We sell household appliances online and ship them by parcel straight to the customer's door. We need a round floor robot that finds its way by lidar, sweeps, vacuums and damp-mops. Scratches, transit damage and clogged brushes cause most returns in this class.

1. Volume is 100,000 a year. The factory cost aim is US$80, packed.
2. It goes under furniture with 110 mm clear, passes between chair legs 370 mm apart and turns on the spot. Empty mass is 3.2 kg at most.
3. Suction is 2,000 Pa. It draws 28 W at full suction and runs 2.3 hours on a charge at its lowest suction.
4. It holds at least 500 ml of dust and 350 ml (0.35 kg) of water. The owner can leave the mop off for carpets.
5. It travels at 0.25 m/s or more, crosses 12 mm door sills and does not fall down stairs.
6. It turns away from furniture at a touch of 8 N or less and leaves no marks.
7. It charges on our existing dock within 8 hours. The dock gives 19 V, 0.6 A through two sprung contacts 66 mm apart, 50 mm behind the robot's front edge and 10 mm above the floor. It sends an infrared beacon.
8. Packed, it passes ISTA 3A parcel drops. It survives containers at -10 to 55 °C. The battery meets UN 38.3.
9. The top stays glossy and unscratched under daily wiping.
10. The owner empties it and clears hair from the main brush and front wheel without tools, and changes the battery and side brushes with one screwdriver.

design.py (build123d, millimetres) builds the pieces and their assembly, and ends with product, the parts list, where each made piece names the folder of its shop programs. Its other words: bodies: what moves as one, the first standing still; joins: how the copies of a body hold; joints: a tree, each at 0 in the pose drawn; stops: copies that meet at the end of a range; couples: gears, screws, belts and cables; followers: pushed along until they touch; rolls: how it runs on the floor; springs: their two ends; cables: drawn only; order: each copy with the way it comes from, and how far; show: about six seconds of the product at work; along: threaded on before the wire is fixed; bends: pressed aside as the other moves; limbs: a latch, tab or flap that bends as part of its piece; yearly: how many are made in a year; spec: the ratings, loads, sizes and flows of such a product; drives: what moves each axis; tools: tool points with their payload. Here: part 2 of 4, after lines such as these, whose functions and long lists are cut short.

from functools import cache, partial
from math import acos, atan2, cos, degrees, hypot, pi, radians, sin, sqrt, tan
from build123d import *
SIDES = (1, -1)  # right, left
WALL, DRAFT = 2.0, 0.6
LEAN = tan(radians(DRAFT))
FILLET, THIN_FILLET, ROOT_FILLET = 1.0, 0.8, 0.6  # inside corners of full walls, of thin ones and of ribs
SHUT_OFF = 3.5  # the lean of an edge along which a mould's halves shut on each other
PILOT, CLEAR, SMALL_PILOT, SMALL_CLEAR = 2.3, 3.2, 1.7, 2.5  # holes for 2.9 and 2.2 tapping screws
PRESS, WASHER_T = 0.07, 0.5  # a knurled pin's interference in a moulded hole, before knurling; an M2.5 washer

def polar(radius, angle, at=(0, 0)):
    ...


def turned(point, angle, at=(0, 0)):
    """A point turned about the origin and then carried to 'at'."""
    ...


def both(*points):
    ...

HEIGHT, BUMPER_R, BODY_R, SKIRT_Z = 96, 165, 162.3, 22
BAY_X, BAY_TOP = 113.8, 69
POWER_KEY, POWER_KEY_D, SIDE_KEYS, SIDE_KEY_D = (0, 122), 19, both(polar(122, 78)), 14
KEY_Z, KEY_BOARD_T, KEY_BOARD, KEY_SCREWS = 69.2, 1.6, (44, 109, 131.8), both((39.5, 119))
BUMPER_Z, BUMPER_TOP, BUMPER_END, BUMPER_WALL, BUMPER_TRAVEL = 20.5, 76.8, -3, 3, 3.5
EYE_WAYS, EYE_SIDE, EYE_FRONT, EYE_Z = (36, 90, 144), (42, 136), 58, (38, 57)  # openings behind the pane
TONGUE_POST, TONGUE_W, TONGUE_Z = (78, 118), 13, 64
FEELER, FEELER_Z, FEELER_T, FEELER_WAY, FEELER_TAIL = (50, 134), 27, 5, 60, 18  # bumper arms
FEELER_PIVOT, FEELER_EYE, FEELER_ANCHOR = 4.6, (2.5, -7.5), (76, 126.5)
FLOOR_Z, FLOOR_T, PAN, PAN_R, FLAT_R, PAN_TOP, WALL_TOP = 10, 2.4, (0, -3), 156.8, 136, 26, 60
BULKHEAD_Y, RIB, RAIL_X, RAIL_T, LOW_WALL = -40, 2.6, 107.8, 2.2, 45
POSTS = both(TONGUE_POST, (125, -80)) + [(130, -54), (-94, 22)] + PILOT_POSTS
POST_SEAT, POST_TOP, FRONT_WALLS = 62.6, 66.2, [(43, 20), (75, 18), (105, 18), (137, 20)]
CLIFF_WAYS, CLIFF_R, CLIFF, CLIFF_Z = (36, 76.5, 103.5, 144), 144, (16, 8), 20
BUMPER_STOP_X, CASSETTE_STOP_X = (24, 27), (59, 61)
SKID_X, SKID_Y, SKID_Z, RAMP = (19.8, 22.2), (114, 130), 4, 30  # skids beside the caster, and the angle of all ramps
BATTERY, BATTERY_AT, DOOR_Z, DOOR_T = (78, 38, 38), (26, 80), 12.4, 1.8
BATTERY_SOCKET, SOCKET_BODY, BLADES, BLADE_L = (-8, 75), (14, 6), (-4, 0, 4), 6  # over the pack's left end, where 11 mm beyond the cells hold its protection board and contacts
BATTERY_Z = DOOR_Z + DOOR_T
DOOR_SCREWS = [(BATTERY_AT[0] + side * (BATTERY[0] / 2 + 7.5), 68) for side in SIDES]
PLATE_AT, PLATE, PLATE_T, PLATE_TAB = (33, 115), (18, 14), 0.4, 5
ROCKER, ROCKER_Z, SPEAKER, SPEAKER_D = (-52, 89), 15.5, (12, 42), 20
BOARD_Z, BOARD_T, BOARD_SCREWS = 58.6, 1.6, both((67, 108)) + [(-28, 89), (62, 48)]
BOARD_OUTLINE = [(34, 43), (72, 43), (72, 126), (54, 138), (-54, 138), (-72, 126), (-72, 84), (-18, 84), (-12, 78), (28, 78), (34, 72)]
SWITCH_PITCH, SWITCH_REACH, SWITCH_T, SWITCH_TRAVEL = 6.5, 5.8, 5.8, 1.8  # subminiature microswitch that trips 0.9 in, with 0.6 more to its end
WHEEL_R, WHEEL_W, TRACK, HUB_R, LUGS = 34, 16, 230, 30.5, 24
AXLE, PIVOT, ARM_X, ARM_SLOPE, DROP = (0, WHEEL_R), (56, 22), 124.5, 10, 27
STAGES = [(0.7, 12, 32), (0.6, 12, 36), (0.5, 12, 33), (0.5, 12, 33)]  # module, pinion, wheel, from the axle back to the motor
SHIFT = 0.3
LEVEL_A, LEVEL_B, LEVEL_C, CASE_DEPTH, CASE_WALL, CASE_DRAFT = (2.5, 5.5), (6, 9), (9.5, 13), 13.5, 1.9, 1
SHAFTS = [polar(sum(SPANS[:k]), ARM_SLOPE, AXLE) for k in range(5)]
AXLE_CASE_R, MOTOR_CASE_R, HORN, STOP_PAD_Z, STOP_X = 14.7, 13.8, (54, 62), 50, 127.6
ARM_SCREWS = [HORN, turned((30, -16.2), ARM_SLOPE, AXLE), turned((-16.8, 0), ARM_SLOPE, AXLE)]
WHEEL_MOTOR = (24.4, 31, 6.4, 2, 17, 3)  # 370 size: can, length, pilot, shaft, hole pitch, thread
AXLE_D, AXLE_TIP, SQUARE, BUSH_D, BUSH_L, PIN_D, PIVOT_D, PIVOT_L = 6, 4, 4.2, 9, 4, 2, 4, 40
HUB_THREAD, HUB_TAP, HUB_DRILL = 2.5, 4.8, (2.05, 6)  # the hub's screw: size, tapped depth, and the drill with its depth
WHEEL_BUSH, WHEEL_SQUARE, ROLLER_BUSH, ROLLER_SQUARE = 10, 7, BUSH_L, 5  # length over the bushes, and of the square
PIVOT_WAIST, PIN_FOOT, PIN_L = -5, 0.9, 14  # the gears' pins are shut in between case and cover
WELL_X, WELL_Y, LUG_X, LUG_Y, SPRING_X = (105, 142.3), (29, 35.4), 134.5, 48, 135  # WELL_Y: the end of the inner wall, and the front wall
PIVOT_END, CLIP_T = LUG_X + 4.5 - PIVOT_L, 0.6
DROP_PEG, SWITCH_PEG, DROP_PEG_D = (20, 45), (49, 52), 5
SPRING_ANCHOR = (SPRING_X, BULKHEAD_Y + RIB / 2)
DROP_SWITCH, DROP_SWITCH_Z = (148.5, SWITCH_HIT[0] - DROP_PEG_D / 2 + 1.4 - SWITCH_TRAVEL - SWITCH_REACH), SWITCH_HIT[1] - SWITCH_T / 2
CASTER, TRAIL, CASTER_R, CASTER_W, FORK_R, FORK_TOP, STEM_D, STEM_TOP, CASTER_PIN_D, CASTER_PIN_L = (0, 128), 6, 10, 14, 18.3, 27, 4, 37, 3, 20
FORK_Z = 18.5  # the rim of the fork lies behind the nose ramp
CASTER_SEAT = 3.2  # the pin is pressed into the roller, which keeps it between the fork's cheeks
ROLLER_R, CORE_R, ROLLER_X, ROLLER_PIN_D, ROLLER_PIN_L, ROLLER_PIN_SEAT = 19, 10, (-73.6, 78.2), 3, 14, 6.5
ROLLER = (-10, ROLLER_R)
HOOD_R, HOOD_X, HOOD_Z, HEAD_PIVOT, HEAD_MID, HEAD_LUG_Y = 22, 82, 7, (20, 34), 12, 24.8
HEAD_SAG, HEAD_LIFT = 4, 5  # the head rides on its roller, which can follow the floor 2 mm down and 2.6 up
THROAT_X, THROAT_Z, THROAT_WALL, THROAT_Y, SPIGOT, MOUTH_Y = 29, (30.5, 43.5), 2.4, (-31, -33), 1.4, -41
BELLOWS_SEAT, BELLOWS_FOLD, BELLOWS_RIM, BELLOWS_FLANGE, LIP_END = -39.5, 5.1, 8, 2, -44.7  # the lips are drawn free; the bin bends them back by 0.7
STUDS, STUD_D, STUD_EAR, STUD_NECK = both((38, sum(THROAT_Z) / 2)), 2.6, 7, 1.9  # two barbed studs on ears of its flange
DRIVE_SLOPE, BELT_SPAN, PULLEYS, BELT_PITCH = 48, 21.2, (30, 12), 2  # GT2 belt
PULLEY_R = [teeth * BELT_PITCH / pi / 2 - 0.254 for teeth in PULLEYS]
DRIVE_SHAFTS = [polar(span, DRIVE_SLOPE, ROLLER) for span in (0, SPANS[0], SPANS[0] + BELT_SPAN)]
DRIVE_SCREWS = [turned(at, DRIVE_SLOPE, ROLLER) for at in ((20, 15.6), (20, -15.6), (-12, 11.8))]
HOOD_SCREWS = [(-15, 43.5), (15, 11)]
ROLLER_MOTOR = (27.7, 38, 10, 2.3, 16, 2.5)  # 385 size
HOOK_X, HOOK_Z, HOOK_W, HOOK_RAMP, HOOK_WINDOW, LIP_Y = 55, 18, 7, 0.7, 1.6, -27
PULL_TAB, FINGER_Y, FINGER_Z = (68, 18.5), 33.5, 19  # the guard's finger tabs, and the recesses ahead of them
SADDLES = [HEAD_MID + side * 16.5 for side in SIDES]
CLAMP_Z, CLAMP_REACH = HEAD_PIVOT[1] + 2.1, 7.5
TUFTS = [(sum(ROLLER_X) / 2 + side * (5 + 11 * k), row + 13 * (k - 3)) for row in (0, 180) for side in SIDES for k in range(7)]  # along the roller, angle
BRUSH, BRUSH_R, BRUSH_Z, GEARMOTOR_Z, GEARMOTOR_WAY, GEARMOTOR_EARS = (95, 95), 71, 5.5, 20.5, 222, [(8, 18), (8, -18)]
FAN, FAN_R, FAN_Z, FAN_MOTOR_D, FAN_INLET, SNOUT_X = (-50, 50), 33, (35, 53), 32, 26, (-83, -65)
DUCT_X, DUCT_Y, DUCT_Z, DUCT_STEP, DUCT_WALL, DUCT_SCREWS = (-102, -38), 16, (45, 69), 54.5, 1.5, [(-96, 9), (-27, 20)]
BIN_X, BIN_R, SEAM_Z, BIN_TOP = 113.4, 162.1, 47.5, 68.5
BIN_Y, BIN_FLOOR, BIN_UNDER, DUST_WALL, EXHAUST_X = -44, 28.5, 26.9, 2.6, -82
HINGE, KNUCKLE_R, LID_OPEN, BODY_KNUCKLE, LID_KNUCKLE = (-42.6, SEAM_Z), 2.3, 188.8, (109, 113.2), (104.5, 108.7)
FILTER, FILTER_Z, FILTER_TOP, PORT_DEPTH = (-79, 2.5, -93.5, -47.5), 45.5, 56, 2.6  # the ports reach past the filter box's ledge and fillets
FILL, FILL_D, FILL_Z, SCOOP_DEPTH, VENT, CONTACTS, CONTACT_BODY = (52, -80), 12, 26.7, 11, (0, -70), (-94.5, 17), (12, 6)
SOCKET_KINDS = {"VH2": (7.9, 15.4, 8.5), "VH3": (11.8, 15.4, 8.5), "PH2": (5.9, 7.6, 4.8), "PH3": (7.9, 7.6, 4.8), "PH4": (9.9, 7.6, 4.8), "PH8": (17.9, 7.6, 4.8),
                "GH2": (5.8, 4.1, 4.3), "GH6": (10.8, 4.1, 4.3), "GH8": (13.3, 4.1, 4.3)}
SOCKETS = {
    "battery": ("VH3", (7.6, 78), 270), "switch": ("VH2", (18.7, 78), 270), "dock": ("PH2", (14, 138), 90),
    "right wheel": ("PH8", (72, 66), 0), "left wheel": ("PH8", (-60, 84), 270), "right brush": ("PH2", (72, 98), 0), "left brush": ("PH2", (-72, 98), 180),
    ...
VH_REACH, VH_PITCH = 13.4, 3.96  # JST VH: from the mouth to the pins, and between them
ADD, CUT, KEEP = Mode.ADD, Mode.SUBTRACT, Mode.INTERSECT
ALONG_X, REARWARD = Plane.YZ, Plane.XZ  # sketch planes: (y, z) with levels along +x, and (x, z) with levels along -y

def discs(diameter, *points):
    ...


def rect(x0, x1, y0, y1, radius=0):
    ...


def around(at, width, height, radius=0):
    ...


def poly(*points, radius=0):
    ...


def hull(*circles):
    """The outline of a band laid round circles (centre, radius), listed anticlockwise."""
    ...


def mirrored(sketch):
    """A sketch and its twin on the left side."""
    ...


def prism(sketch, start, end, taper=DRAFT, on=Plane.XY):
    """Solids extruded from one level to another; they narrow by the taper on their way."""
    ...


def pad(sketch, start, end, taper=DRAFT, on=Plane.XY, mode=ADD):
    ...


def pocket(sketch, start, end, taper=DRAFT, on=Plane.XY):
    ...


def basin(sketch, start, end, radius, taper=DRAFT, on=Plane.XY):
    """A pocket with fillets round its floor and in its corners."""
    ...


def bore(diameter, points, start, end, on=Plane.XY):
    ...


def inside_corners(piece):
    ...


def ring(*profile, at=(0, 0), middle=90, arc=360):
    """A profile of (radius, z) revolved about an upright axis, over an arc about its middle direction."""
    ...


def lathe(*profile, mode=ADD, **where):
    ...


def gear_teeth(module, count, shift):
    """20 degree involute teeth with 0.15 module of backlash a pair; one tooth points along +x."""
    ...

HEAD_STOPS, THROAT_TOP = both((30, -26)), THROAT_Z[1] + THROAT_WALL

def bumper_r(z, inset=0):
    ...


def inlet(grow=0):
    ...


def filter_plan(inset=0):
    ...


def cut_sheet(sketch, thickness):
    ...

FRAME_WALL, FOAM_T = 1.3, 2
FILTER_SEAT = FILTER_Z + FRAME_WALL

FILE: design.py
@cache
def make_filter_frame():
    """A tray with a grid and a pull tab, which wedges into the lid's filter box; suction draws it onto its ledge."""
    x0, x1, y0, y1 = FILTER
    with BuildPart() as part:
        pad(filter_plan(-0.04), FILTER_Z, FILTER_TOP)
        pad(around(((x0 + x1) / 2, y0 + 1.2), 20, FRAME_WALL), FILTER_Z, FILTER_Z - 7, 1)
        pocket(filter_plan(FRAME_WALL), FILTER_TOP, FILTER_SEAT)
        cells = [around(((x0 + x1) / 2 + 9.4 * (i - 3.5), (y0 + y1) / 2 + 10 * (j - 1.5)), 7.8, 8.4, 1) for i in range(8) for j in range(4)]
        pocket(Sketch(cells), FILTER_Z, FILTER_SEAT, 0)
    return part.part


@cache
def make_filter_foam():
    return cut_sheet(filter_plan(FRAME_WALL - 0.2), FOAM_T)


@cache
def make_hepa_filter():
    low, (x0, x1, y0, y1) = FILTER_SEAT + FOAM_T, FILTER
    with BuildPart() as part:
        pad(filter_plan(FRAME_WALL - 0.03), FILTER_TOP, low)
        pocket(filter_plan(3), FILTER_TOP, low, 0)
        folds = [(x0 + 2.5 + (x1 - x0 - 5) * k / 36, low + 0.2 + 5.6 * (k % 2)) for k in range(37)]
        pad(poly(*folds, *[(x, z + 1.2) for x, z in folds[::-1]]), -y1 + 2.9, -y0 - 2.9, 0, REARWARD)
    return part.part


@cache
def make_inlet_flap():
    return cut_sheet(rect(-THROAT_X - 2, THROAT_X + 2, BIN_FLOOR + THIN_FILLET, SEAM_Z - 0.8, 2), 0.5)


# ---------------------------------------------------------------- Chassis


def arm_point(point, swing):
    """Where a point of the wheel arm lies once the arm has swung down."""
    return turned((point[0] - PIVOT[0], point[1] - PIVOT[1]), swing, PIVOT)


def battery_plan(grow, radius):
    return around(BATTERY_AT, BATTERY[0] + 2 + 2 * grow, BATTERY[1] + 1.6 + 2 * grow, radius)


def door_plan(grow):
    (right, y), (left, _) = DOOR_SCREWS
    return battery_plan(2.8 + grow, 4 + grow) + hull(((left, y), 5.3 + grow), ((right, y), 5.3 + grow))


def cliff_plan(width, depth):
    return Sketch([Pos(*polar(CLIFF_R, way, PAN)) * Rot(0, 0, way - 90) * around((0, 0), width, depth) for way in CLIFF_WAYS])


GEARMOTOR_SCREWS = both(*[turned(ear, GEARMOTOR_WAY, BRUSH) for ear in GEARMOTOR_EARS])
BUMP_SWITCH, BUMP_SWITCH_Z = (FEELER[0] + 1.2 + SWITCH_REACH, FEELER[1] - FEELER_TAIL), FEELER_Z - 0.4
SWITCH_SEATS = [  # screw, peg and height of each right-hand microswitch
    ((DROP_SWITCH[0] - SWITCH_PITCH / 2, DROP_SWITCH[1]), (DROP_SWITCH[0] + SWITCH_PITCH / 2, DROP_SWITCH[1]), DROP_SWITCH_Z),
    ((BUMP_SWITCH[0], BUMP_SWITCH[1] - SWITCH_PITCH / 2), (BUMP_SWITCH[0], BUMP_SWITCH[1] + SWITCH_PITCH / 2), BUMP_SWITCH_Z)]
CLAMP_SCREWS = [(x + side * 1.7, HEAD_PIVOT[0] + CLAMP_REACH) for side, x in zip(SIDES, SADDLES)]
POCKET_TOP = BATTERY_Z + BATTERY[2] + 1


def pan_form():
    return ring((0, FLOOR_Z), (FLAT_R, FLOOR_Z), (PAN_R, SKIRT_Z), (PAN_R - 50 * LEAN, SKIRT_Z + 50), (0, SKIRT_Z + 50), at=PAN)


def hollows():
    """What the core forms from below: sketch, height, the wall round and over it, and the fillet under its roof, unless that is a narrow seat."""
    return [(discs(7.4, *POSTS), POST_SEAT, 1.5, 0), (discs(5.6, *BOARD_SCREWS), BOARD_Z - 10, 1.6, 0), (discs(5, *DUCT_SCREWS), DUCT_Z[0] - 10, 1.5, 0),
            (battery_plan(0, 1.5), POCKET_TOP, FLOOR_T, THIN_FILLET), (door_plan(0), BATTERY_Z, FLOOR_T, ROOT_FILLET), (discs(2 * FORK_R + 2.4, CASTER), FORK_TOP, FLOOR_T, THIN_FILLET),
            (around(ROCKER, 23, 17, 2), ROCKER_Z, 1.8, 0), (finger_plan(), FINGER_Z, 1.8, FILLET)]


def finger_plan(grow=0):
    return mirrored(rect(PULL_TAB[0] - 9 - grow, PULL_TAB[0] + 9 + grow, 8 - grow, FINGER_Y + grow, 6 + grow))


def head_opening():
    """The sagging head's two lugs meet the ends of their slots."""
    sag = radians(HEAD_SAG)
    stop = HEAD_PIVOT[0] + (HEAD_LUG_Y - HEAD_PIVOT[0]) / cos(sag) + (HEAD_PIVOT[1] - FLOOR_Z) * tan(sag) - 0.03
    return rect(-90, 100.5, BULKHEAD_Y + RIB - 1, 17) + rect(70, 100.5, 0, 21) + [rect(x - 2.3, x + 2.3, 0, stop) for x in HEAD_LUGS]


def bellows_flange(grow=0):
    return inlet(BELLOWS_RIM + grow) + discs(STUD_EAR + 2 * grow, *STUDS)


def bulkhead_cores():
    """The window, stud holes and seat for the throat's bellows, and the window for the spring pins."""
    return [prism(sketch, -BULKHEAD_Y + 1, -y, 0, REARWARD) for sketch, y in (
        (inlet(BELLOWS_FOLD + 0.4) + discs(STUD_D, *STUDS), BULKHEAD_Y + RIB), (bellows_flange(0.2), BELLOWS_SEAT),
        (around(CONTACTS, CONTACT_BODY[0] + 0.1, CONTACT_BODY[1] + 0.1), BULKHEAD_Y + RIB))]


def rail_recess():
    """The room under the bay's rails. The mould's halves shut along its inner flanks, which lean."""
    under = SKIRT_Z - RAIL_T
    inner = RAIL_X - 2 - (under - FLOOR_Z) * tan(radians(SHUT_OFF))
    flanks = poly((inner, FLOOR_Z), (RAIL_X - 2, under), (BAY_X + 1, under), (BAY_X + 1, FLOOR_Z))
    return prism(mirrored(flanks), 0, 200, 0, REARWARD) & prism(rect(-BAY_X - 0.4, BAY_X + 0.4, -200, BULKHEAD_Y + 0.4), FLOOR_Z, under)


def finger_mouths():
    """The finger recesses open towards the brush head, with edges that lean."""
    return prism(head_opening(), FLOOR_Z, FLOOR_Z + FLOOR_T, 0) + prism(head_opening(), FLOOR_Z + FLOOR_T, FINGER_Z + 2, -SHUT_OFF)


@cache
def pan():
    """The floor, with its openings for the cassette, the wheel arms and the brush head."""
    floor, front, plate = FLOOR_Z + FLOOR_T, BULKHEAD_Y + RIB, ARM_X - 1
    with BuildPart(mode=Mode.PRIVATE) as part:
        lathe((0, FLOOR_Z), (FLAT_R, FLOOR_Z), (PAN_R, SKIRT_Z), (PAN_R - LEAN * (PAN_TOP - SKIRT_Z), PAN_TOP), (PAN_R - 2.3, PAN_TOP), (PAN_R - 2.4, SKIRT_Z + 1.4), (FLAT_R - 0.6, floor), (0, floor), at=PAN)
        pocket(rect(-BAY_X - 1, BAY_X + 1, -200, BULKHEAD_Y + 1), FLOOR_Z, PAN_TOP, 0)
        pocket(mirrored(rect(WELL_X[0] - 1, WELL_X[1] + 1, front - 1, WELL_Y[1] + 1) + rect(plate, WELL_X[1] + 1, 0, LUG_Y - 4) + rect(plate, WELL_X[1], 0, LUG_Y) + rect(plate, LUG_X, 0, 63)), FLOOR_Z, PAN_TOP, 0)
        pocket(head_opening(), FLOOR_Z, floor, 0)
    return part.part


def round_roots(part, radius, where=lambda at: True):
    """Fillets the long inside corners of a chassis, but for the pan's own blunt bends."""
    bend = lambda e: e.geom_type == GeomType.CIRCLE and e.radius > FLAT_R - 1
    fillet([e for e in inside_corners(part.part) if e.length > 3.5 and not bend(e) and where(e.center())], radius)


def pan_with_walls():
    """The bulkhead, the bay's walls with their rails, the wheel wells, and the posts and housings that are cored from below."""
    front, outside, bay = BULKHEAD_Y + RIB, WELL_X[1] + RIB, BAY_X + LEAN * (WALL_TOP - FLOOR_Z)
    with BuildPart(mode=Mode.PRIVATE) as part:
        add(pan())
        pad(rect(-outside, outside, BULKHEAD_Y, front) + mirrored(rect(BAY_X, BAY_X + RIB, -130, front) + rect(WELL_X[1], outside, BULKHEAD_Y, LUG_Y - 3)), FLOOR_Z, WALL_TOP - 2)
        pocket(rect(-bay, DUCT_X[1] + 0.6, BULKHEAD_Y - 0.5, front + 0.5) + rect(LID_KNUCKLE[0] - 1.5, bay, BULKHEAD_Y - 0.5, front + 0.5), WALL_TOP, LOW_WALL)
        add(rail_recess(), mode=CUT)
        pad(mirrored(rect(RAIL_X, BAY_X + 1, -130, BULKHEAD_Y + 1)), SKIRT_Z - RAIL_T, SKIRT_Z, 0)
        pad(mirrored(rect(*CASSETTE_STOP_X, BIN_Y + 0.4, front - 1)), FLOOR_Z, LOW_WALL - 1)
        round_roots(part, ROOT_FILLET, lambda at: abs(at.X) < bay and (at.Y < BIN_Y or at.Z > SKIRT_Z - 1))
        pad(mirrored(rect(WELL_X[0] - RIB, WELL_X[0], BULKHEAD_Y + 1, WELL_Y[0])), FLOOR_Z, LOW_WALL - 1)
        pad(mirrored(rect(WELL_X[0] - RIB, WELL_X[0], WELL_Y[0] - 1, WELL_Y[1] + WALL) + rect(WELL_X[0] - RIB, ARM_X - 1, WELL_Y[1], WELL_Y[1] + WALL)), FLOOR_Z, 26)
        pad(discs(10.6, *POSTS), FLOOR_Z, TONGUE_Z - 0.2)
        pad(discs(8.8, *BOARD_SCREWS), FLOOR_Z, BOARD_Z)
        pad(discs(8, *DUCT_SCREWS), FLOOR_Z, DUCT_Z[0])
        pad(discs(2 * (FORK_R + FLOOR_T) + 2.4, CASTER), FLOOR_Z, FORK_TOP + FLOOR_T)
        pad(discs(9, CASTER), FORK_TOP + FLOOR_T, STEM_TOP, 1)
        pad(around(ROCKER, 27, 21, 4), FLOOR_Z, ROCKER_Z + 1.8)
        # The fan's seat, the inner lugs for the wheel arms' shafts, and webs under the anchors of the bumper's springs
        pad(mirrored(hull((FEELER_ANCHOR, 2), (TONGUE_POST, 1.2))), FLOOR_Z, FEELER_Z)
        pad(discs(FAN_MOTOR_D + 8.4, FAN) - discs(FAN_MOTOR_D + 3.6, FAN), FLOOR_Z + FLOOR_T, FAN_Z[0] - 3)
        pad(mirrored(rect(WELL_X[0] - 4, WELL_X[0], 50, 63)), FLOOR_Z, PIVOT[1] + 4.6)
        add(pan_form(), mode=KEEP)
        round_roots(part, FILLET, lambda at: abs(at.X) > bay or at.Y > BULKHEAD_Y + 1)
        # The bulkhead's windows, and slots for the wheel arms' pegs
        peg_y, peg_z = arm_point(DROP_PEG, DROP)  # a dropped arm's peg lands on the floor of the first slot
        add([*bulkhead_cores(), prism(rect(DUCT_X[1] - 1, 20, BULKHEAD_Y - 0.5, front + 0.5), WALL_TOP, 54),
             prism(mirrored(rect(WELL_X[1] - 1, outside + 1, peg_y - DROP_PEG_D / 2 - 1, DROP_PEG[0] + DROP_PEG_D / 2 + 1)), WALL_TOP, peg_z - DROP_PEG_D / 2),
             prism(mirrored(rect(WELL_X[1] - 1, outside + 1, DROP_PEG[0], LUG_Y)), WALL_TOP, DROP_SWITCH_Z - 0.3)], mode=CUT)
    return part.part


def pan_with_seats():
    """The battery's pocket, the housings of the finger recesses and cliff sensors, and bosses for the side gearmotors, the bumper arms and the clamps of the brush head's shaft."""
    with BuildPart(mode=Mode.PRIVATE) as part:
        add(pan())
        pad(battery_plan(FLOOR_T, 3.9), FLOOR_Z, POCKET_TOP + FLOOR_T)
        pad(door_plan(FLOOR_T), FLOOR_Z, BATTERY_Z + FLOOR_T)
        add(prism(finger_plan(1.8), FLOOR_Z, FINGER_Z + 1.8) - finger_mouths())
        pad(cliff_plan(CLIFF[0] + 3.6, CLIFF[1] + 3.6), FLOOR_Z, CLIFF_Z + 3)
        pad(discs(6, *GEARMOTOR_SCREWS), FLOOR_Z, GEARMOTOR_Z, 1)
        pad(discs(7, *both(FEELER)), FLOOR_Z, FEELER_Z)
        pad(discs(6.6, *CLAMP_SCREWS), FLOOR_Z, CLAMP_Z)
        add(pan_form(), mode=KEEP)
        round_roots(part, FILLET, lambda at: at.Y > FINGER_Y or at.Z < FLOOR_Z + FLOOR_T + 1)
    return part.part


def pan_with_ribs():
    """The floor's ribs, and the skids that lift the nose over a 15 mm sill, until the caster meets its edge 6 below the axle."""
    rear, heel, slope = *SKID_Y, tan(radians(RAMP))
    skid = poly((rear - (FLOOR_Z - SKID_Z) / slope, FLOOR_Z), (rear, SKID_Z), (heel, SKID_Z), (160, SKID_Z + (160 - heel) * slope), (160, SKIRT_Z), (150, SKIRT_Z), (130, FLOOR_Z + 1), (rear, FLOOR_Z + 1))
    with BuildPart(mode=Mode.PRIVATE) as part:
        add(pan())
        pad(rect(-78, -20, 25, 26.6) + rect(31, 80, 26, 27.6) + rect(48, 49.6, 27, 57) + rect(-9, -7.4, 27, 57), FLOOR_Z, 19)
        add(prism(skid, -30, 30, 0, ALONG_X) & prism(mirrored(rect(*SKID_X, 0, 200)) & discs(2 * PAN_R - 0.6, PAN), SKIRT_Z, 0))
        round_roots(part, ROOT_FILLET)
    return part.part

def chassis_fittings():
    """The small walls, lugs and seats that stand on the pan."""
    floor = FLOOR_Z + FLOOR_T
    with BuildPart(mode=Mode.PRIVATE) as part:
        # Front walls behind the bumper, and ribs beside the bay
        for middle, arc in FRONT_WALLS:
            lathe((PAN_R, PAN_TOP), (PAN_R, 48), (PAN_R - 2, 48), (PAN_R - 2.3, PAN_TOP), at=PAN, middle=middle, arc=arc)
        pad(mirrored(rect(BAY_X + 1, 150, -67.8, -66.2)), FLOOR_Z, 19)
        # Outer lugs for the wheel arms' shafts, anchors for their springs, saddles for the brush head's shaft
        pad(mirrored(rect(LUG_X, LUG_X + 4, 50, 63)), FLOOR_Z, PIVOT[1] + 4.6)
        pad(discs(4.4, *both(SPRING_ANCHOR)), FLOOR_Z, HORN[1] + 5)
        pad(Sketch([rect(x - 1.6, x + 1.6, 15.6, CLAMP_SCREWS[0][1]) for x in SADDLES]), FLOOR_Z, CLAMP_Z)
        for x in SADDLES:
            pocket(discs(PIVOT_D + 0.2, HEAD_PIVOT) + poly((HEAD_PIVOT[0] - 2.1, HEAD_PIVOT[1]), (HEAD_PIVOT[0] + 2.1, HEAD_PIVOT[1]), (HEAD_PIVOT[0] + 2.3, 40), (HEAD_PIVOT[0] - 2.3, 40)), x - 2, x + 2, 0, ALONG_X)
        # The posts' tips, and the bosses for the battery door's screws
        for at in POSTS:
            lathe((0, TONGUE_Z - 0.2), (3.2, TONGUE_Z - 0.2), (3.2, POST_TOP - 0.6), (2.6, POST_TOP), (0, POST_TOP), at=at)
        pad(hull(*[(at, 3.2) for at in DOOR_SCREWS]), BATTERY_Z + FLOOR_T, BATTERY_Z + 10.5, 1)
        pad(around((BOARD_SCREWS[0][0] - 1.6, BOARD_SCREWS[0][1] - 5), 4.6, 6), FLOOR_Z, POCKET_TOP + FLOOR_T)  # a web fills the slit between the pocket and the board's post
        # Seats for the speaker, the bumper arms with their springs, and the switches
        pad(discs(SPEAKER_D + 3.4, SPEAKER) - discs(SPEAKER_D + 0.2, SPEAKER), floor, floor + 3, 0)
        pad(discs(FEELER_PIVOT, *both(FEELER)), FEELER_Z, FEELER_Z + FEELER_T + 0.2)
        pad(discs(3.25, *both(FEELER_ANCHOR)), FEELER_Z, FEELER_Z + 7)
        for screw, peg, height in SWITCH_SEATS:
            pad(mirrored(hull((screw, 1.5), (peg, 1.5))), FLOOR_Z, height)
            pad(discs(5.2, *both(screw)), FLOOR_Z, height)
            pad(discs(1.9, *both(peg)), height, height + 3, 0)
        add(pan_form(), mode=KEEP)
        # Ribs that take a knock on the bumper
        reach = discs(2 * bumper_r(SKIRT_Z, BUMPER_WALL), (0, -BUMPER_TRAVEL)) - discs(2 * PAN_R - 2.4, PAN)
        pad(mirrored(rect(*BUMPER_STOP_X, 0, 200) & reach), SKIRT_Z, EYE_Z[0] - 1)
    return part.part


def chassis_holes():
    """The cliff sensors' seats, the holes for screws, and those for caster, battery socket, side brushes, speaker, rocker, charge plates and the wheel arms' shafts."""
    floor = FLOOR_Z + FLOOR_T
    hole = lambda diameter, points, start, end, on=Plane.XY: prism(discs(diameter, *points), start, end, 0, on)
    return [
        prism(cliff_plan(CLIFF[0] + 0.2, CLIFF[1] + 0.2), CLIFF_Z + 3, CLIFF_Z, 0),
        prism(cliff_plan(CLIFF[0] - 1.6, CLIFF[1] - 1.6), CLIFF_Z, FLOOR_Z),
        hole(CLEAR, POSTS, POST_SEAT, POST_TOP),
        hole(PILOT, BOARD_SCREWS + DUCT_SCREWS, DUCT_Z[0] - 10, BOARD_Z),
        hole(PILOT, DOOR_SCREWS, BATTERY_Z, BATTERY_Z + 8.8),
        hole(PILOT, CLAMP_SCREWS, CLAMP_Z, CLAMP_Z - 11),
        hole(SMALL_PILOT, both(FEELER), FEELER_Z + FEELER_T + 0.2, FEELER_Z - 2),
        hole(SMALL_PILOT, GEARMOTOR_SCREWS, GEARMOTOR_Z, GEARMOTOR_Z - 5.2),
        *[hole(SMALL_PILOT, both(screw), height, height - 8) for screw, _, height in SWITCH_SEATS],
        hole(STEM_D + 0.2, [CASTER], FORK_TOP, STEM_TOP),
        prism(around(BATTERY_SOCKET, SOCKET_BODY[1] + 0.2, SOCKET_BODY[0] + 0.2), POCKET_TOP, POCKET_TOP + FLOOR_T, 0),
        hole(10.5, both(BRUSH), FLOOR_Z, FLOOR_Z + 6),
        hole(3.8, [SPEAKER] + [polar(5.6, 60 * k, SPEAKER) for k in range(6)], FLOOR_Z, floor),
        prism(around(ROCKER, 19.2, 12.9), ROCKER_Z, ROCKER_Z + 1.8, 0),
        prism(mirrored(Sketch([around((PLATE_AT[0] + side * (PLATE[0] / 2 - 0.5), PLATE_AT[1]), 1.2, PLATE_TAB + 0.2) for side in SIDES])), FLOOR_Z, floor, 0),
        *[hole(PIVOT_D + 0.08, [PIVOT], side * (WELL_X[0] - 5), side * (LUG_X + 4), ALONG_X) for side in SIDES],
        *[hole(PIVOT_D + 0.8, [PIVOT], side * (LUG_X + 4), side * PAN_R, ALONG_X) for side in SIDES],
    ]


@cache
def make_chassis():
    with BuildPart() as part:
        add([pan_with_walls(), pan_with_seats(), pan_with_ribs(), chassis_fittings()])
        for sketch, height, _, radius in hollows():
            if radius:
                basin(sketch, FLOOR_Z - 1, height, radius)
            else:
                pocket(sketch, FLOOR_Z, height)
        add(chassis_holes(), mode=CUT)
    return part.part


@cache
def make_battery_door():
    with BuildPart() as part:
        pad(door_plan(-0.35), BATTERY_Z, DOOR_Z, 0)
        chamfer(part.faces().sort_by(Axis.Z)[-1].edges(), 0.3)  # it clears the fillet of its rebate
        pad(Sketch([around((BATTERY_AT[0] + x, BATTERY_AT[1]), 1.2, 30) for x in (-24, -12, 0, 12, 24)]), DOOR_Z, DOOR_Z - 1.6, 1)
        bore(CLEAR, DOOR_SCREWS, DOOR_Z, BATTERY_Z)
    return part.part


@cache
def make_battery():
    length, width, height = BATTERY
    with BuildPart() as part:
        pad(rect(-width / 2, width / 2, 0, height, 9.3), -length / 2, length / 2, 0, ALONG_X)
        chamfer(part.faces().filter_by(Axis.X).edges(), 1)
        pocket(Sketch([around((BATTERY_SOCKET[0] - BATTERY_AT[0], BATTERY_SOCKET[1] - BATTERY_AT[1] + y), 6, 0.6) for y in BLADES]), height, height - BLADE_L, 0)  # sprung contacts
    return part.part


@cache
def make_battery_socket():
    """It snaps into the pocket's roof; the pack slides onto its blades."""
    (width, depth), top = SOCKET_BODY, FLOOR_T + 2.4
    with BuildPart() as part:
        pad(around((0, 0), width, depth), 0, top, 0)
        pad(around((0, 0), width + 3, depth + 3), 0, -0.8, 0)
        pad(Sketch([around((x, 0), 0.6, 4) for x in BLADES]), -0.8, -BLADE_L, 0)
        pad(mirrored(poly((width / 2, FLOOR_T), (width / 2 + 0.6, FLOOR_T), (width / 2, top))), -1.5, 1.5, 0, REARWARD)
        pocket(mirrored(rect(width / 2 - 1.6, width / 2 - 0.7, -depth, depth)), top, 0, 0)
    return part.part


@cache
def make_battery_foam():
    return cut_sheet(around((0, 0), 20, 18), 1.5)


@cache
def make_charge_plate():
    """Its two tabs pass through the floor and are then folded over it."""
    t, half, bend, reach = PLATE_T, PLATE[0] / 2 - 0.3, 0.4, 2.4
    with BuildPart() as part:
        pad(around((0, 0), 2 * (half - t - bend) - 1, PLATE[1], 1), -t, 0, 0)
        tab = rect(-half, half, -t, 20, bend + t) - rect(-half + t, half - t, 0, 30, bend)
        fold = rect(half - t, 30, -10, FLOOR_T + t, bend + t) - rect(half, 40, -20, FLOOR_T, bend)
        pad((tab & rect(-20, 20, -1, 1)) + mirrored(fold & rect(0, half + reach, 1, 5)), -PLATE_TAB / 2, PLATE_TAB / 2, 0, REARWARD)
    return part.part


@cache
def make_shaft_clamp():
    with BuildPart() as part:
        pad(rect(-3.5, 3.5, -CLAMP_REACH - 4, 4, 1), 0, 1, 0)
        bore(CLEAR, [(0, 0)], 0, 1)
    return part.part


@cache
def make_cliff_sensor():
    width, depth = CLIFF
    with BuildPart() as part:
        pad(around((0, 0), width, depth), 0, 5.5, 0)
        pad(around((0, 0), width - 2.4, depth - 2.4, 1), 0, -2.4, 0)
        pocket(around((0, 0), 1, depth), -2.4, -0.8, 0)  # divider between emitter and receiver
    return part.part


@cache
def make_microswitch():
    """Its button points along +y."""
    with BuildPart() as part:
        pad(rect(-6.4, 6.4, -1.5, 5), 0, SWITCH_T, 0)
        pocket(rect(-0.65, 0.65, 0, 5), 1.35, SWITCH_T - 1.35, 0)
        pad(Sketch([rect(x - 0.45, x + 0.45, -4.2, -1.5) for x in (-5.1, 0, 5.1)]), SWITCH_T / 2 - 0.2, SWITCH_T / 2 + 0.2, 0)
        bore(2.3, both((SWITCH_PITCH / 2, 0)), 0, SWITCH_T)
    return part.part


@cache
def make_switch_button():
    """Its place when pressed in."""
    with BuildPart() as part:
        pad(rect(-0.6, 0.6, 0.6, SWITCH_REACH), 1.4, SWITCH_T - 1.4, 0)
    return part.part


@cache
def make_rocker_switch():
    with BuildPart() as part:
        pad(around((0, 0), 21, 15), 0, 2, 0)
        pad(around((0, 0), 19, 12.7), 0, -11, 0)
        pad(mirrored(around((3.5, 0), 0.8, 4.8)), -11, -17.1, 0)
        pad(poly((-8.3, 2), (8.3, 2), (8.3, 5), (0, 3), (-8.3, 3)), -5, 5, 0, REARWARD)
    return part.part


@cache
def make_speaker():
    with BuildPart() as part:
        r = SPEAKER_D / 2
        lathe((r - 1.5, 0), (r, 0), (r, 2.5), (5.5, 3), (5.5, 5), (0, 5), (0, 1.5), (3, 1.5))
    return part.part


@cache
def make_main_board():
    with BuildPart() as part:
        pad(poly(*BOARD_OUTLINE), 0, BOARD_T, 0)
        bore(CLEAR, BOARD_SCREWS, 0, BOARD_T)
        for kind, mouth, way in (SOCKETS["battery"], SOCKETS["switch"]):
            poles = int(kind[2])
            bore(1.7, [turned((-VH_REACH, VH_PITCH * (k - (poles - 1) / 2)), way, mouth) for k in range(poles)], 0, BOARD_T)
    return part.part


@cache
def make_key_board():
    with BuildPart() as part:
        pad(rect(-KEY_BOARD[0], KEY_BOARD[0], *KEY_BOARD[1:]), 0, KEY_BOARD_T, 0)
        bore(2.4, KEY_SCREWS, 0, KEY_BOARD_T)
        bore(2.1, [POWER_KEY, *SIDE_KEYS], 0, KEY_BOARD_T)  # the lamps shine through
    return part.part


@cache
def socket(kind):
    """A keyed side-entry socket with its plug in it; the mouth faces +x."""
    width, depth, height = SOCKET_KINDS[kind]
    with BuildPart() as part:
        pad(rect(-depth, 0, -width / 2, width / 2), 0, height, 0)
        pad(rect(0, 1.8, -width / 2 + 0.6, width / 2 - 0.6), 0.6, height - 0.6, 0)
        pocket(rect(-2.5, 0, -1, 1), height, height - 0.6, 0)
    return part.part


# ---------------------------------------------------------------- Gear cases, wheels and caster


def gear_case(part, circles, shafts, screws, bush, motor):
    """Walls and bosses of a gear case whose plate lies on level 0; shafts run from the axle to the motor."""
    pad(hull(*circles), WALL, CASE_DEPTH, CASE_DRAFT)
    pad(discs(5.2, *screws), WALL, CASE_DEPTH, CASE_DRAFT)
    basin(hull(*[(at, r - CASE_WALL + 0.2) for at, r in circles]), CASE_DEPTH, WALL, THIN_FILLET, CASE_DRAFT)
    pad(discs(BUSH_D + 3.8, shafts[0]), 0, WALL - bush, CASE_DRAFT)
    fillet(inside_corners(part.part).filter_by_position(Axis.Z, -0.01, 0.01), FILLET)
    pocket(discs(AXLE_D + 1.6, shafts[0]), WALL - bush, WALL, 2)
    for mouth, way in [(WALL, -1), (WALL - bush, 1)][:1 + (bush > BUSH_L)]:
        r = BUSH_D / 2 - 0.03
        lathe((0, mouth), (r + 0.3, mouth), (r, mouth + way * 1.1), (r, mouth + way * BUSH_L), (0, mouth + way * BUSH_L), at=shafts[0], mode=CUT)
    pocket(discs(SMALL_PILOT + 0.1, *screws), CASE_DEPTH, CASE_DEPTH - 10, 0.6)
    way = degrees(atan2(shafts[-1][1] - shafts[0][1], shafts[-1][0] - shafts[0][0]))
    bore(motor[2] + 0.1, shafts[-1:], 0, WALL)
    bore(motor[5] + 0.2, [polar(motor[4] / 2, way + side * 90, shafts[-1]) for side in SIDES], 0, WALL)


def gear_cover(circles, shafts, screws, ears=()):
    pad(hull(*[(at, r - 0.15) for at, r in circles]) + discs(5.6, *screws) + list(ears), CASE_DEPTH, CASE_DEPTH + WALL, 0)
    lip = hull(*[(at, r - CASE_WALL - 0.05) for at, r in circles]) - hull(*[(at, r - CASE_WALL - 0.9) for at, r in circles]) - discs(6, *screws)
    pad(lip, CASE_DEPTH, CASE_DEPTH - 0.4, 0)
    pad(discs(7.2, shafts[0]), CASE_DEPTH, LEVEL_B[1] + 0.3, 1)
    pad(discs(4.6, *shafts[1:-1]), CASE_DEPTH, LEVEL_C[1] + 0.25, 0)
    bore(AXLE_TIP + 0.15, shafts[:1], 0, CASE_DEPTH + 1.1)
    pad(discs(5, *shafts[1:-1]), CASE_DEPTH + WALL, CASE_DEPTH + WALL + 0.6, 0)
    bore(PIN_D + 0.04, shafts[1:-1], 0, PIN_FOOT + PIN_L + 0.1)
    bore(SMALL_CLEAR, screws, CASE_DEPTH, CASE_DEPTH + WALL)


ARM_CASE = [(AXLE, AXLE_CASE_R), (SHAFTS[4], MOTOR_CASE_R)]


@cache
def make_right_arm():
    tube_end, lug_end = WELL_X[0] + CLIP_T + 0.2 - ARM_X, LUG_X - 0.3 - ARM_X
    with BuildPart() as part:
        pad(hull(*ARM_CASE) + hull((SHAFTS[4], 10), (PIVOT, 4.6)) + hull((SHAFTS[4], 10), (HORN, 3.4)) + discs(5.2, *ARM_SCREWS) + rect(-4, 4, 45, STOP_PAD_Z), 0, WALL, 0)
        gear_case(part, ARM_CASE, SHAFTS, ARM_SCREWS, WHEEL_BUSH, WHEEL_MOTOR)
        pad(rect(-4, 4, AXLE[1] + AXLE_CASE_R - 1, STOP_PAD_Z), WALL, 7, CASE_DRAFT)
        pad(Sketch([hull(((HORN[0] + foot, 55.5), 0.9), ((HORN[0] + top, HORN[1]), 0.8)) for foot, top in ((-7.3, -1.7), (2.5, 1.7))]), WALL, 6.5, CASE_DRAFT)  # two struts back the spring's post
        pad(discs(4.4, SHAFTS[2]), WALL, LEVEL_B[0] - 0.25, 1)
        pad(discs(4.4, SHAFTS[1], SHAFTS[3]), WALL, LEVEL_A[0] - 0.25, 0)
        bore(PIN_D + 0.02, SHAFTS[1:4], PIN_FOOT, CASE_DEPTH)
        # Pivot tube, tied to the case by two walls
        pad(discs(8.4, PIVOT), 0, tube_end, CASE_DRAFT)
        pad(discs(8.4, PIVOT), WALL, lug_end, CASE_DRAFT)
        pad(hull((PIVOT, 4), (SHAFTS[4], 9.5)) - hull((PIVOT, 2.2), (SHAFTS[4], 7.3)) - discs(2 * MOTOR_CASE_R - 2, SHAFTS[4]) - discs(6.4, PIVOT), WALL, lug_end - 0.5)
        for end in (tube_end, lug_end):
            pocket(discs(PIVOT_D + 0.15, PIVOT), PIVOT_WAIST, end, -DRAFT)
    return part.part


@cache
def make_right_arm_cover():
    with BuildPart() as part:
        gear_cover(ARM_CASE, SHAFTS, ARM_SCREWS, [hull((SHAFTS[4], 6), (HORN, 3.2))])
        pad(discs(4.6, SHAFTS[3]), CASE_DEPTH, LEVEL_B[1] + 0.5, 1)
        pocket(discs(PIN_D + 0.15, SHAFTS[3]), LEVEL_B[1], CASE_DEPTH)
        for peg, end in ((DROP_PEG, WELL_X[1] + RIB - ARM_X), (SWITCH_PEG, DROP_SWITCH[0] + 2 - ARM_X)):
            pad(discs(DROP_PEG_D + 0.06, peg), CASE_DEPTH + WALL, end)
            pocket(discs(2, peg), end, CASE_DEPTH + WALL)
    return part.part


def left_hand(piece):
    with BuildPart() as part:
        mirror(piece, about=Plane.XY)
    return part.part


@cache
def make_left_arm():
    return left_hand(make_right_arm())


@cache
def make_left_arm_cover():
    return left_hand(make_right_arm_cover())


def pinion_teeth(stage):
    return gear_teeth(STAGES[stage][0], STAGES[stage][1], SHIFT)


def wheel_teeth(stage):
    return gear_teeth(STAGES[stage][0], STAGES[stage][2], -SHIFT)


def compound_gear(wheel, wheel_levels, pinion, pinion_levels):
    with BuildPart() as part:
        pad(wheel, *wheel_levels, 0)
        pad(pinion, *pinion_levels, 0)
        bore(PIN_D + 0.1, [(0, 0)], 0, CASE_DEPTH)
    return part.part


@cache
def make_motor_pinion():
    with BuildPart() as part:
        pad(pinion_teeth(3), LEVEL_A[0] - 0.2, LEVEL_A[1] + 0.2, 0)
        bore(WHEEL_MOTOR[3] - 0.04, [(0, 0)], 0, CASE_DEPTH)
    return part.part


@cache
def make_first_gear():
    return compound_gear(wheel_teeth(3), LEVEL_A, pinion_teeth(2), (LEVEL_A[1], LEVEL_B[1] + 0.25))


@cache
def make_second_gear():
    return compound_gear(wheel_teeth(2), LEVEL_B, pinion_teeth(1), (LEVEL_B[1], LEVEL_C[1]))


@cache
def make_third_gear():
    return compound_gear(wheel_teeth(1), LEVEL_C, pinion_teeth(0), (LEVEL_A[0], LEVEL_C[0]))


@cache
def make_output_gear():
    low, high = LEVEL_A[0], LEVEL_B[1]
    with BuildPart() as part:
        pad(wheel_teeth(0), low, high, 0)
        for face, floor in ((low, low + 2.2), (high, high - 2.2)):
            pocket(discs(16.2) - discs(AXLE_D + 4), face, floor, 2)
        bore(AXLE_D - 0.05, [(0, 0)], low, high)
    return part.part


@cache
def make_belt_pulley():
    """The large pulley and the last pinion of the roller's drive, in one."""
    grooves = discs(1.2, *[polar(PULLEY_R[0] - 0.15, 360 * k / PULLEYS[0]) for k in range(PULLEYS[0])])
    return compound_gear(discs(2 * PULLEY_R[0]) - grooves, LEVEL_C, pinion_teeth(0), (LEVEL_A[0], LEVEL_C[0]))


@cache
def make_motor_pulley():
    low, high = LEVEL_C
    with BuildPart() as part:
        pad(discs(2 * PULLEY_R[1]) - discs(1.2, *[polar(PULLEY_R[1] - 0.15, 360 * k / PULLEYS[1]) for k in range(PULLEYS[1])]), low, high - 0.2, 0)
        pad(discs(10), high - 0.2, high + 0.2, 0)
        pad(discs(10), low, low - 0.5, 0)
        pad(discs(6), low - 0.5, 5, 0)
        bore(ROLLER_MOTOR[3] - 0.02, [(0, 0)], 0, CASE_DEPTH)
    return part.part


@cache
def make_drive_belt():
    band_at = lambda more: hull(*[(at, r + more) for at, r in zip(DRIVE_SHAFTS[1:], PULLEY_R)])
    return cut_sheet(band_at(0.7) - band_at(0), 3)


def axle_levels(bush, square):
    """Foot of the square, its shoulder, the step to the tip, and the tip's end."""
    shoulder = WALL - bush - 0.3
    return shoulder - square, shoulder, LEVEL_B[1], CASE_DEPTH + 0.8


def axle(bush, square):
    foot, shoulder, step, end = axle_levels(bush, square)
    with BuildPart() as part:
        lathe((0, shoulder), (AXLE_D / 2, shoulder), (AXLE_D / 2, step - 0.3), (AXLE_D / 2 - 0.3, step), (AXLE_TIP / 2, step), (AXLE_TIP / 2, end - 0.3), (AXLE_TIP / 2 - 0.3, end), (0, end))
        pad(around((0, 0), SQUARE, SQUARE), shoulder, foot, 0)
        lathe((SQUARE / 2 - 0.3, foot), (4, foot), (4, foot + 4.3 - SQUARE / 2), mode=CUT)
    return part.part


@cache
def make_wheel_axle():
    foot, (drill, depth) = axle_levels(WHEEL_BUSH, WHEEL_SQUARE)[0], HUB_DRILL
    with BuildPart() as part:
        add(axle(WHEEL_BUSH, WHEEL_SQUARE))
        lathe((0, foot), (HUB_THREAD / 2, foot), (HUB_THREAD / 2, foot + HUB_TAP), (drill / 2, foot + HUB_TAP), (drill / 2, foot + depth), (0, foot + depth + 0.3 * drill), mode=CUT)
    return part.part


@cache
def make_roller_axle():
    return axle(ROLLER_BUSH, ROLLER_SQUARE)


@cache
def make_bush():
    return cut_sheet(discs(BUSH_D + 0.03) - discs(AXLE_D + 0.05), BUSH_L)


def hub_rim():
    """The rim's outline, with a bead that keys the tyre."""
    middle, edge = WHEEL_W / 2, HUB_R - 0.15
    return (edge, 0), (HUB_R, middle - 1), (HUB_R + 0.7, middle), (HUB_R, middle + 1), (edge, WHEEL_W)


@cache
def make_wheel_hub():
    foot, shoulder = (ARM_X + level - (TRACK - WHEEL_W) / 2 for level in axle_levels(WHEEL_BUSH, WHEEL_SQUARE)[:2])
    with BuildPart() as part:
        lathe((0, 0), *hub_rim(), (HUB_R - 1.8, WHEEL_W), (HUB_R - 2, WALL), (0, WALL))
        pad(discs(10), WALL, shoulder, 1)
        pad(Sketch() + [Rot(0, 0, 60 * k) * around((0, 0), 2 * HUB_R - 2, 1.3) for k in range(3)], WALL, shoulder - 1)
        fillet(inside_corners(part.part), THIN_FILLET)
        pocket(around((0, 0), SQUARE - PRESS, SQUARE - PRESS), shoulder, foot - 0.2, 0)
        lathe((0, 0), (2.8, 0), (1.35, 1.45), (1.35, foot), (0, foot), mode=CUT)  # countersink for ISO 10642 M2.5
        lathe((5, 0), (5.3, 0.3), (5.6, 0), mode=CUT)
        lathe((25, 0), (25.3, 0.3), (25.6, 0), mode=CUT)
    return part.part


@cache
def make_tyre():
    middle, base, pitch = WHEEL_W / 2, WHEEL_R - 1.7, 360 / LUGS
    with BuildPart() as part:
        lathe(*hub_rim(), (base - 0.15, WHEEL_W), (base, middle), (base - 0.15, 0))
        for end, first in ((0, 0), (WHEEL_W, pitch / 2)):
            lugs = Sketch([Rot(0, 0, first + k * pitch) * poly((base - 0.8, -2.7), (WHEEL_R - 0.07, -2.2), (WHEEL_R - 0.07, 2.2), (base - 0.8, 2.7)) for k in range(LUGS)])
            pad(lugs, middle, end, 1)
    return part.part


def motor_can(size):
    can, length, pilot, shaft, pitch, thread = size
    with BuildPart() as part:
        lathe((shaft / 2 + 0.05, 1.7), (pilot / 2, 1.7), (pilot / 2, 0), (can / 2 - 0.8, 0), (can / 2, -0.8), (can / 2, -length), (4, -length), (4, -length - 1.5), (shaft / 2 + 0.05, -length - 1.5))
        bore(thread, [(0, pitch / 2), (0, -pitch / 2)], 0, -4)
        pad(Sketch([around((0, side * (can / 2 - 3)), 2, 0.5) for side in SIDES]), -length, -length - 2, 0)  # terminals
    return part.part


@cache
def make_wheel_motor():
    can, length = WHEEL_MOTOR[:2]
    with BuildPart() as part:
        add(motor_can(WHEEL_MOTOR))
        pad(discs(can - 0.4) - discs(3), -length - 1.5, -length - 2.7, 0)  # Hall sensor board
        pad(rect(-6, 6, 8, 11), -length - 2.7, -length - 6.5, 0)  # its socket
    return part.part


@cache
def make_wheel_motor_rotor():
    length, shaft = WHEEL_MOTOR[1], WHEEL_MOTOR[3]
    with BuildPart() as part:
        pad(discs(shaft), LEVEL_A[1] + 1, -length - 6.3, 0)
        pad(discs(13), -length - 3.3, -length - 5.8, 0)  # encoder magnet
    return part.part


@cache
def make_roller_motor():
    return motor_can(ROLLER_MOTOR)


@cache
def make_roller_motor_rotor():
    with BuildPart() as part:
        pad(discs(ROLLER_MOTOR[3]), LEVEL_C[1], -ROLLER_MOTOR[1] - 2.5, 0)
    return part.part


@cache
def make_caster_fork():
    roof, cheek, foot = FORK_TOP - 5.5, CASTER_W / 2 + 0.3, CASTER_R - 3.5
    with BuildPart() as part:
        lathe((FORK_R, FORK_Z), (FORK_R - 0.15, roof + 1), (FORK_R - 1.2, roof + 2), (4.6, roof + 2), (4.5, FORK_TOP), (0, FORK_TOP), (0, roof), (FORK_R - 1.75, roof), (FORK_R - 1.6, FORK_Z))
        pad(mirrored(rect(cheek, cheek + 2.8, -TRAIL - 4.5, -TRAIL + 4.5)), roof, foot)
        for side in SIDES:
            pocket(poly((-TRAIL + side * 2.8, foot), (-TRAIL + side * 5, foot), (-TRAIL + side * 5, foot + 2.2)), -12, 12, 0, ALONG_X)
        # The roller's pin snaps into slit cheeks, turns in them, and pulls out by hand to clear hair
        slit = [(1.7, foot), (1.2, CASTER_R - 1.6), (1.2, CASTER_R), (0.7, CASTER_R), (0.6, roof - 1.5)]
        pocket(poly(*[(-TRAIL + y, z) for y, z in slit], *[(-TRAIL - y, z) for y, z in slit[::-1]]), -12, 12, 0, ALONG_X)
        bore(CASTER_SEAT, [(-TRAIL, CASTER_R)], -12, 12, ALONG_X)
        bore(STEM_D - PRESS, [(0, 0)], roof, FORK_TOP)
    return part.part


@cache
def make_caster_roller():
    half, hole = CASTER_W / 2, (CASTER_PIN_D - PRESS) / 2
    with BuildPart() as part:
        with BuildSketch(Plane.XZ):
            with BuildLine():
                ThreePointArc((CASTER_R - 1.2, -half), (CASTER_R, 0), (CASTER_R - 1.2, half))
                Polyline((CASTER_R - 1.2, half), (hole, half), (hole, -half), (CASTER_R - 1.2, -half))
            make_face()
        revolve(axis=Axis.Z)
        for side in SIDES:
            pocket(discs(14.6) - discs(6.6), side * half, side * 1, 1.5)
    return part.part


STEM_GROOVE = (STEM_TOP + 0.1, STEM_TOP + 0.75)


@cache
def make_caster_stem():
    r, roof, (low, high) = STEM_D / 2, FORK_TOP - 5.5, STEM_GROOVE
    with BuildPart() as part:
        lathe((0, roof - 1.4), (3.2, roof - 1.4), (3.5, roof - 1.1), (3.5, roof), (r, roof), (r, low), (1.6, low), (1.6, high), (r, high), (r, high + 1.7), (r - 0.4, high + 2.1), (0, high + 2.1))
    return part.part


# ---------------------------------------------------------------- Brush head


def arch(radius, foot=HOOD_Z):
    """The hood's section: a half circle over legs that splay for draft."""
    y, z = ROLLER
    right, left, splay = polar(radius, 1, ROLLER), polar(radius, 179, ROLLER), (z - foot + 0.4) * tan(radians(1))
    with BuildSketch(mode=Mode.PRIVATE) as sketch:
        with BuildLine():
            ThreePointArc(right, (y, z + radius), left)
            Polyline(left, (left[0] - splay, foot), (right[0] + splay, foot), right)
        make_face()
    return sketch.sketch


HEAD_LUGS = [HEAD_MID + side * 12.5 for side in SIDES]
HOOD_END = -HOOD_X - 2.4
LUG_HEEL = HEAD_LUG_Y - (FLOOR_Z - HOOD_Z) / tan(radians(RAMP))


def throat_room():
    room = prism(inlet(), -THROAT_Y[1], -ROLLER[0] + 3, on=REARWARD).solid()
    return room.fillet(FILLET, room.faces().sort_by(Axis.Y)[-1].edges())


def hood_room():
    room = (prism(arch(HOOD_R - WALL, HOOD_Z - 1), -HOOD_X - 1, HOOD_X, 0, ALONG_X) & prism(rect(-HOOD_X, 200, -100, 100), HOOD_Z - 1, 60)).solid()
    return room.fillet(FILLET, room.faces().sort_by(Axis.X)[0].edges().sort_by(Axis.Z)[1:])


@cache
def make_brush_hood():
    y, z = ROLLER
    with BuildPart() as part:
        pad(arch(HOOD_R), HOOD_END - 1, HOOD_X, 0, ALONG_X)
        pad(rect(HOOD_END, 200, -100, 100), HOOD_Z, 60, mode=KEEP)
        # Throat to the bin
        pad(rect(-THROAT_X - THROAT_WALL, THROAT_X + THROAT_WALL, THROAT_Y[0], y), THROAT_Z[0] - THROAT_WALL, THROAT_TOP)
        # Pivot lugs, the bellows' spigot, ledges for the guard's hooks, and bosses for the drive case
        lugs = prism(Sketch([rect(x - 1.7, x + 1.7, y + 10, HEAD_LUG_Y) for x in HEAD_LUGS]), HOOD_Z, 45)
        add(lugs & prism(hull((HEAD_PIVOT, 4.5), ((y + 10, 30), 5), ((y + 10, 0), 5), ((HEAD_PIVOT[0] + 1, 0), 5)), -50, 50, 0, ALONG_X))
        fillet(inside_corners(part.part), ROOT_FILLET)
        # Below the chassis's floor the lugs are ramps, which ride over the edge of a step
        pocket(poly((LUG_HEEL, HOOD_Z), (HEAD_LUG_Y, HOOD_Z), (HEAD_LUG_Y, FLOOR_Z)), -50, 50, 0, ALONG_X)
        pad(inlet(SPIGOT), -THROAT_Y[0] - 1, -THROAT_Y[1], on=REARWARD)
        pad(mirrored(around((HOOK_X, y), 10, 2 * HOOD_R + 2.4)), HOOD_Z, HOOK_Z)
        for (at, height), foot in zip(HOOD_SCREWS, (30, HOOD_Z)):
            pad(rect(HOOD_X - 7.5, HOOD_X + 1, at - (2.4 if foot > HOOD_Z else 5), at + 2.4), foot, height + 2.2)
        pocket(rect(HOOD_X, 99, -99, 99), 0, 60, 0)
        add(hood_room(), mode=CUT)
        add(throat_room(), mode=CUT)
        pocket(arch(6, HOOD_Z - 1), HOOD_END - 1, -HOOD_X + 1, 0, ALONG_X)
        bore(PIVOT_D - PRESS, [HEAD_PIVOT], -20, 40, ALONG_X)
        bore(SMALL_PILOT, HOOD_SCREWS, HOOD_X, HOOD_X - 5.5, ALONG_X)
    return part.part

DRIVE_CASE = [(DRIVE_SHAFTS[0], AXLE_CASE_R), (DRIVE_SHAFTS[2], 13)]


@cache
def make_drive_case():
    with BuildPart() as part:
        ears = [hull((at, 2.8), (ROLLER, 8)) for at in HOOD_SCREWS]
        pad(arch(HOOD_R) + hull(*DRIVE_CASE) + ears + discs(5.2, *DRIVE_SCREWS), 0, WALL, 0)
        gear_case(part, DRIVE_CASE, DRIVE_SHAFTS, DRIVE_SCREWS, ROLLER_BUSH, ROLLER_MOTOR)
        pad(discs(4.4, DRIVE_SHAFTS[1]), WALL, LEVEL_A[0] - 0.25, 0)
        bore(PIN_D + 0.02, DRIVE_SHAFTS[1:2], PIN_FOOT, CASE_DEPTH)
        bore(SMALL_CLEAR, HOOD_SCREWS, 0, WALL)
    return part.part


@cache
def make_drive_cover():
    with BuildPart() as part:
        gear_cover(DRIVE_CASE, DRIVE_SHAFTS, DRIVE_SCREWS)
    return part.part


BLOCK_X = (HOOD_END, -HOOD_X, ROLLER_X[0] - 1.5 - 1.1)  # outer face, inner face, end of the boss


@cache
def make_brush_guard():
    y, reach = ROLLER[0], HOOD_R + 1.2
    with BuildPart() as part:
        pad(rect(HOOD_END - 3, HOOD_X - 0.3, y - HOOD_R - 0.2, y + HOOD_R + 0.2, 2) + mirrored(around((HOOK_X, y), 14, 2 * reach + 3, 1)), HOOD_Z, HOOD_Z - WALL, 0)
        pad(mirrored(rect(PULL_TAB[0] - 7.5, PULL_TAB[0] + 6, y + HOOD_R - 3, PULL_TAB[1], 2)), HOOD_Z, HOOD_Z - WALL, 0)  # finger tabs, which draw the front hooks off first
        pocket(rect(ROLLER_X[0] + 0.5, ROLLER_X[1] - 0.5, LIP_Y, y + 15.5) + rect(BLOCK_X[0] - 0.1, BLOCK_X[1] + 0.1, y - 3.2, y + 3.2), HOOD_Z, HOOD_Z - WALL, 0)
        straddle = ((HOOD_END - 1.7, HOOD_END - 0.15), (-HOOD_X + 0.15, -HOOD_X + 1.7))  # lugs on both faces of the hood's end wall
        pad(Sketch([rect(x0, x1, y + way * 10, y + way * 17) for x0, x1 in straddle for way in SIDES]), HOOD_Z, HOOD_Z + 2.8, 0)
        for way in SIDES:
            hook = [(reach + 0.25, HOOD_Z), (reach + 0.1, HOOK_Z - 0.2), (reach - 0.1 - HOOK_RAMP, HOOK_Z + HOOK_RAMP), (reach - 0.1 - HOOK_RAMP, HOOK_Z + 1.1), (reach + 0.3, HOOK_Z + 3.2),
                    (reach + 1.2, HOOK_Z + 3.2), (reach + 1.5, HOOD_Z)]  # ramped both ways: the four let go at a pull of about 24 N
            add(prism(poly(*[(y + way * r, z) for r, z in hook]), -HOOD_X, HOOD_X, 0, ALONG_X) & prism(mirrored(around((HOOK_X, y), HOOK_W, 99)), HOOD_Z, HOOK_Z + 4, SHUT_OFF))
            pocket(mirrored(rect(HOOK_X - HOOK_W / 2 - 0.3, HOOK_X + HOOK_W / 2 + 0.3, y + way * (reach - HOOK_WINDOW), y + way * (reach + 0.25))), HOOD_Z, HOOD_Z - WALL, 0)
    return part.part


@cache
def make_guard_lip():
    return cut_sheet(rect(ROLLER_X[0] + 1, ROLLER_X[1] - 1, 0.5, HOOD_Z), 1)


@cache
def make_bearing_block():
    """It lies in the hood's slot, and its foot in the guard."""
    y, _ = ROLLER
    with BuildPart() as part:
        pad(arch(5.85) + rect(y - 3, y + 3, HOOD_Z - WALL + 0.2, HOOD_Z + 1), BLOCK_X[0], BLOCK_X[1], 0)
        pad(discs(7.5, ROLLER), BLOCK_X[1], BLOCK_X[2], 1)
        bore(3.15, [ROLLER], BLOCK_X[0] + 1.2, BLOCK_X[2])
    return part.part


@cache
def make_felt_washer():
    return cut_sheet(discs(15) - discs(3.2), 1)


CORE_BORE, BLADE_T, CAP_T, CAP_SPIGOT, FLANGE_RIM, TUFT_HOLE = 7.6, 1.5, 1.5, 3, 11.6, 2.9


def tuft_place(x, angle):
    return Pos(x, 0, 0) * Rot(angle - 90, 0, 0)


def roller_tube():
    """The core as it is moulded, about the x axis; the tufts' holes are drilled after."""
    start, end = ROLLER_X
    with BuildPart(mode=Mode.PRIVATE) as part:
        keel = poly((-2.1, CORE_R + 1.5), (-2.2, 0), (-2.1, -CORE_R - 1.5), (2.1, -CORE_R - 1.5), (2.2, 0), (2.1, CORE_R + 1.5))
        pad(discs(2 * CORE_R) + keel, start, end, 0, ALONG_X)
        for way in SIDES:
            pocket(rect(start + 2, end - 2, -BLADE_T / 2, BLADE_T / 2), way * (CORE_R + 1.5), way * (CORE_R - 0.8), 0)
        middle = (start + end) / 2
        basin(discs(2 * CORE_BORE), start, middle - 1, FILLET, on=ALONG_X)
        basin(discs(2 * CORE_BORE), end, middle + 1, FILLET, on=ALONG_X)
    return part.part


@cache
def make_roller_core():
    with BuildPart() as part:
        add(roller_tube())
        add([tuft_place(*at) * prism(discs(TUFT_HOLE), 5.5, CORE_R + 0.5, 0) for at in TUFTS], mode=CUT)
    return part.part


def roller_cap():
    lathe((0, 0), (FLANGE_RIM, 0), (FLANGE_RIM, CAP_T), (CORE_BORE - 0.1, CAP_T), (CORE_BORE - 0.15, CAP_T + CAP_SPIGOT), (CORE_BORE - 1.4, CAP_T + CAP_SPIGOT), (CORE_BORE - 1.5, CAP_T), (0, CAP_T))


@cache
def make_drive_cap():
    with BuildPart() as part:
        roller_cap()
        pad(discs(9), CAP_T, ROLLER_SQUARE + 2, 1)
        pocket(around((0, 0), SQUARE + 0.15, SQUARE + 0.15), 0, ROLLER_SQUARE + 0.4, 0)
    return part.part


@cache
def make_idle_cap():
    with BuildPart() as part:
        roller_cap()
        pad(discs(7), CAP_T, 8, 1)
        bore(ROLLER_PIN_D - 0.04, [(0, 0)], 0, ROLLER_PIN_SEAT)
    return part.part


@cache
def make_roller_blade():
    return cut_sheet(rect(ROLLER_X[0] + 2.2, ROLLER_X[1] - 2.2, CORE_R - 0.8, ROLLER_R - 0.02), BLADE_T)


@cache
def make_roller_tuft():
    with BuildPart() as part:
        lathe((0, CORE_BORE - 0.3), (1.5, CORE_BORE - 0.3), (1.5, CORE_R + 0.3), (3, ROLLER_R - 0.25), (1.5, ROLLER_R - 0.07), (0, ROLLER_R - 0.01))
    return part.part


# ---------------------------------------------------------------- Side brushes, fan, duct and lidar

TUFT_ROOT = (14, 3.4, 1.2)  # where it starts, its width and its thickness
BRUSH_ARM, BRUSH_T, SOCKET_Z, TUFT_DROOP, TUFT_T = 26, 3.4, (7.3, 13.5), 12, 1.6
TUFT_LANDS = BRUSH_ARM + (BRUSH_Z + BRUSH_T / 2 - TUFT_T / 2) / tan(radians(TUFT_DROOP))
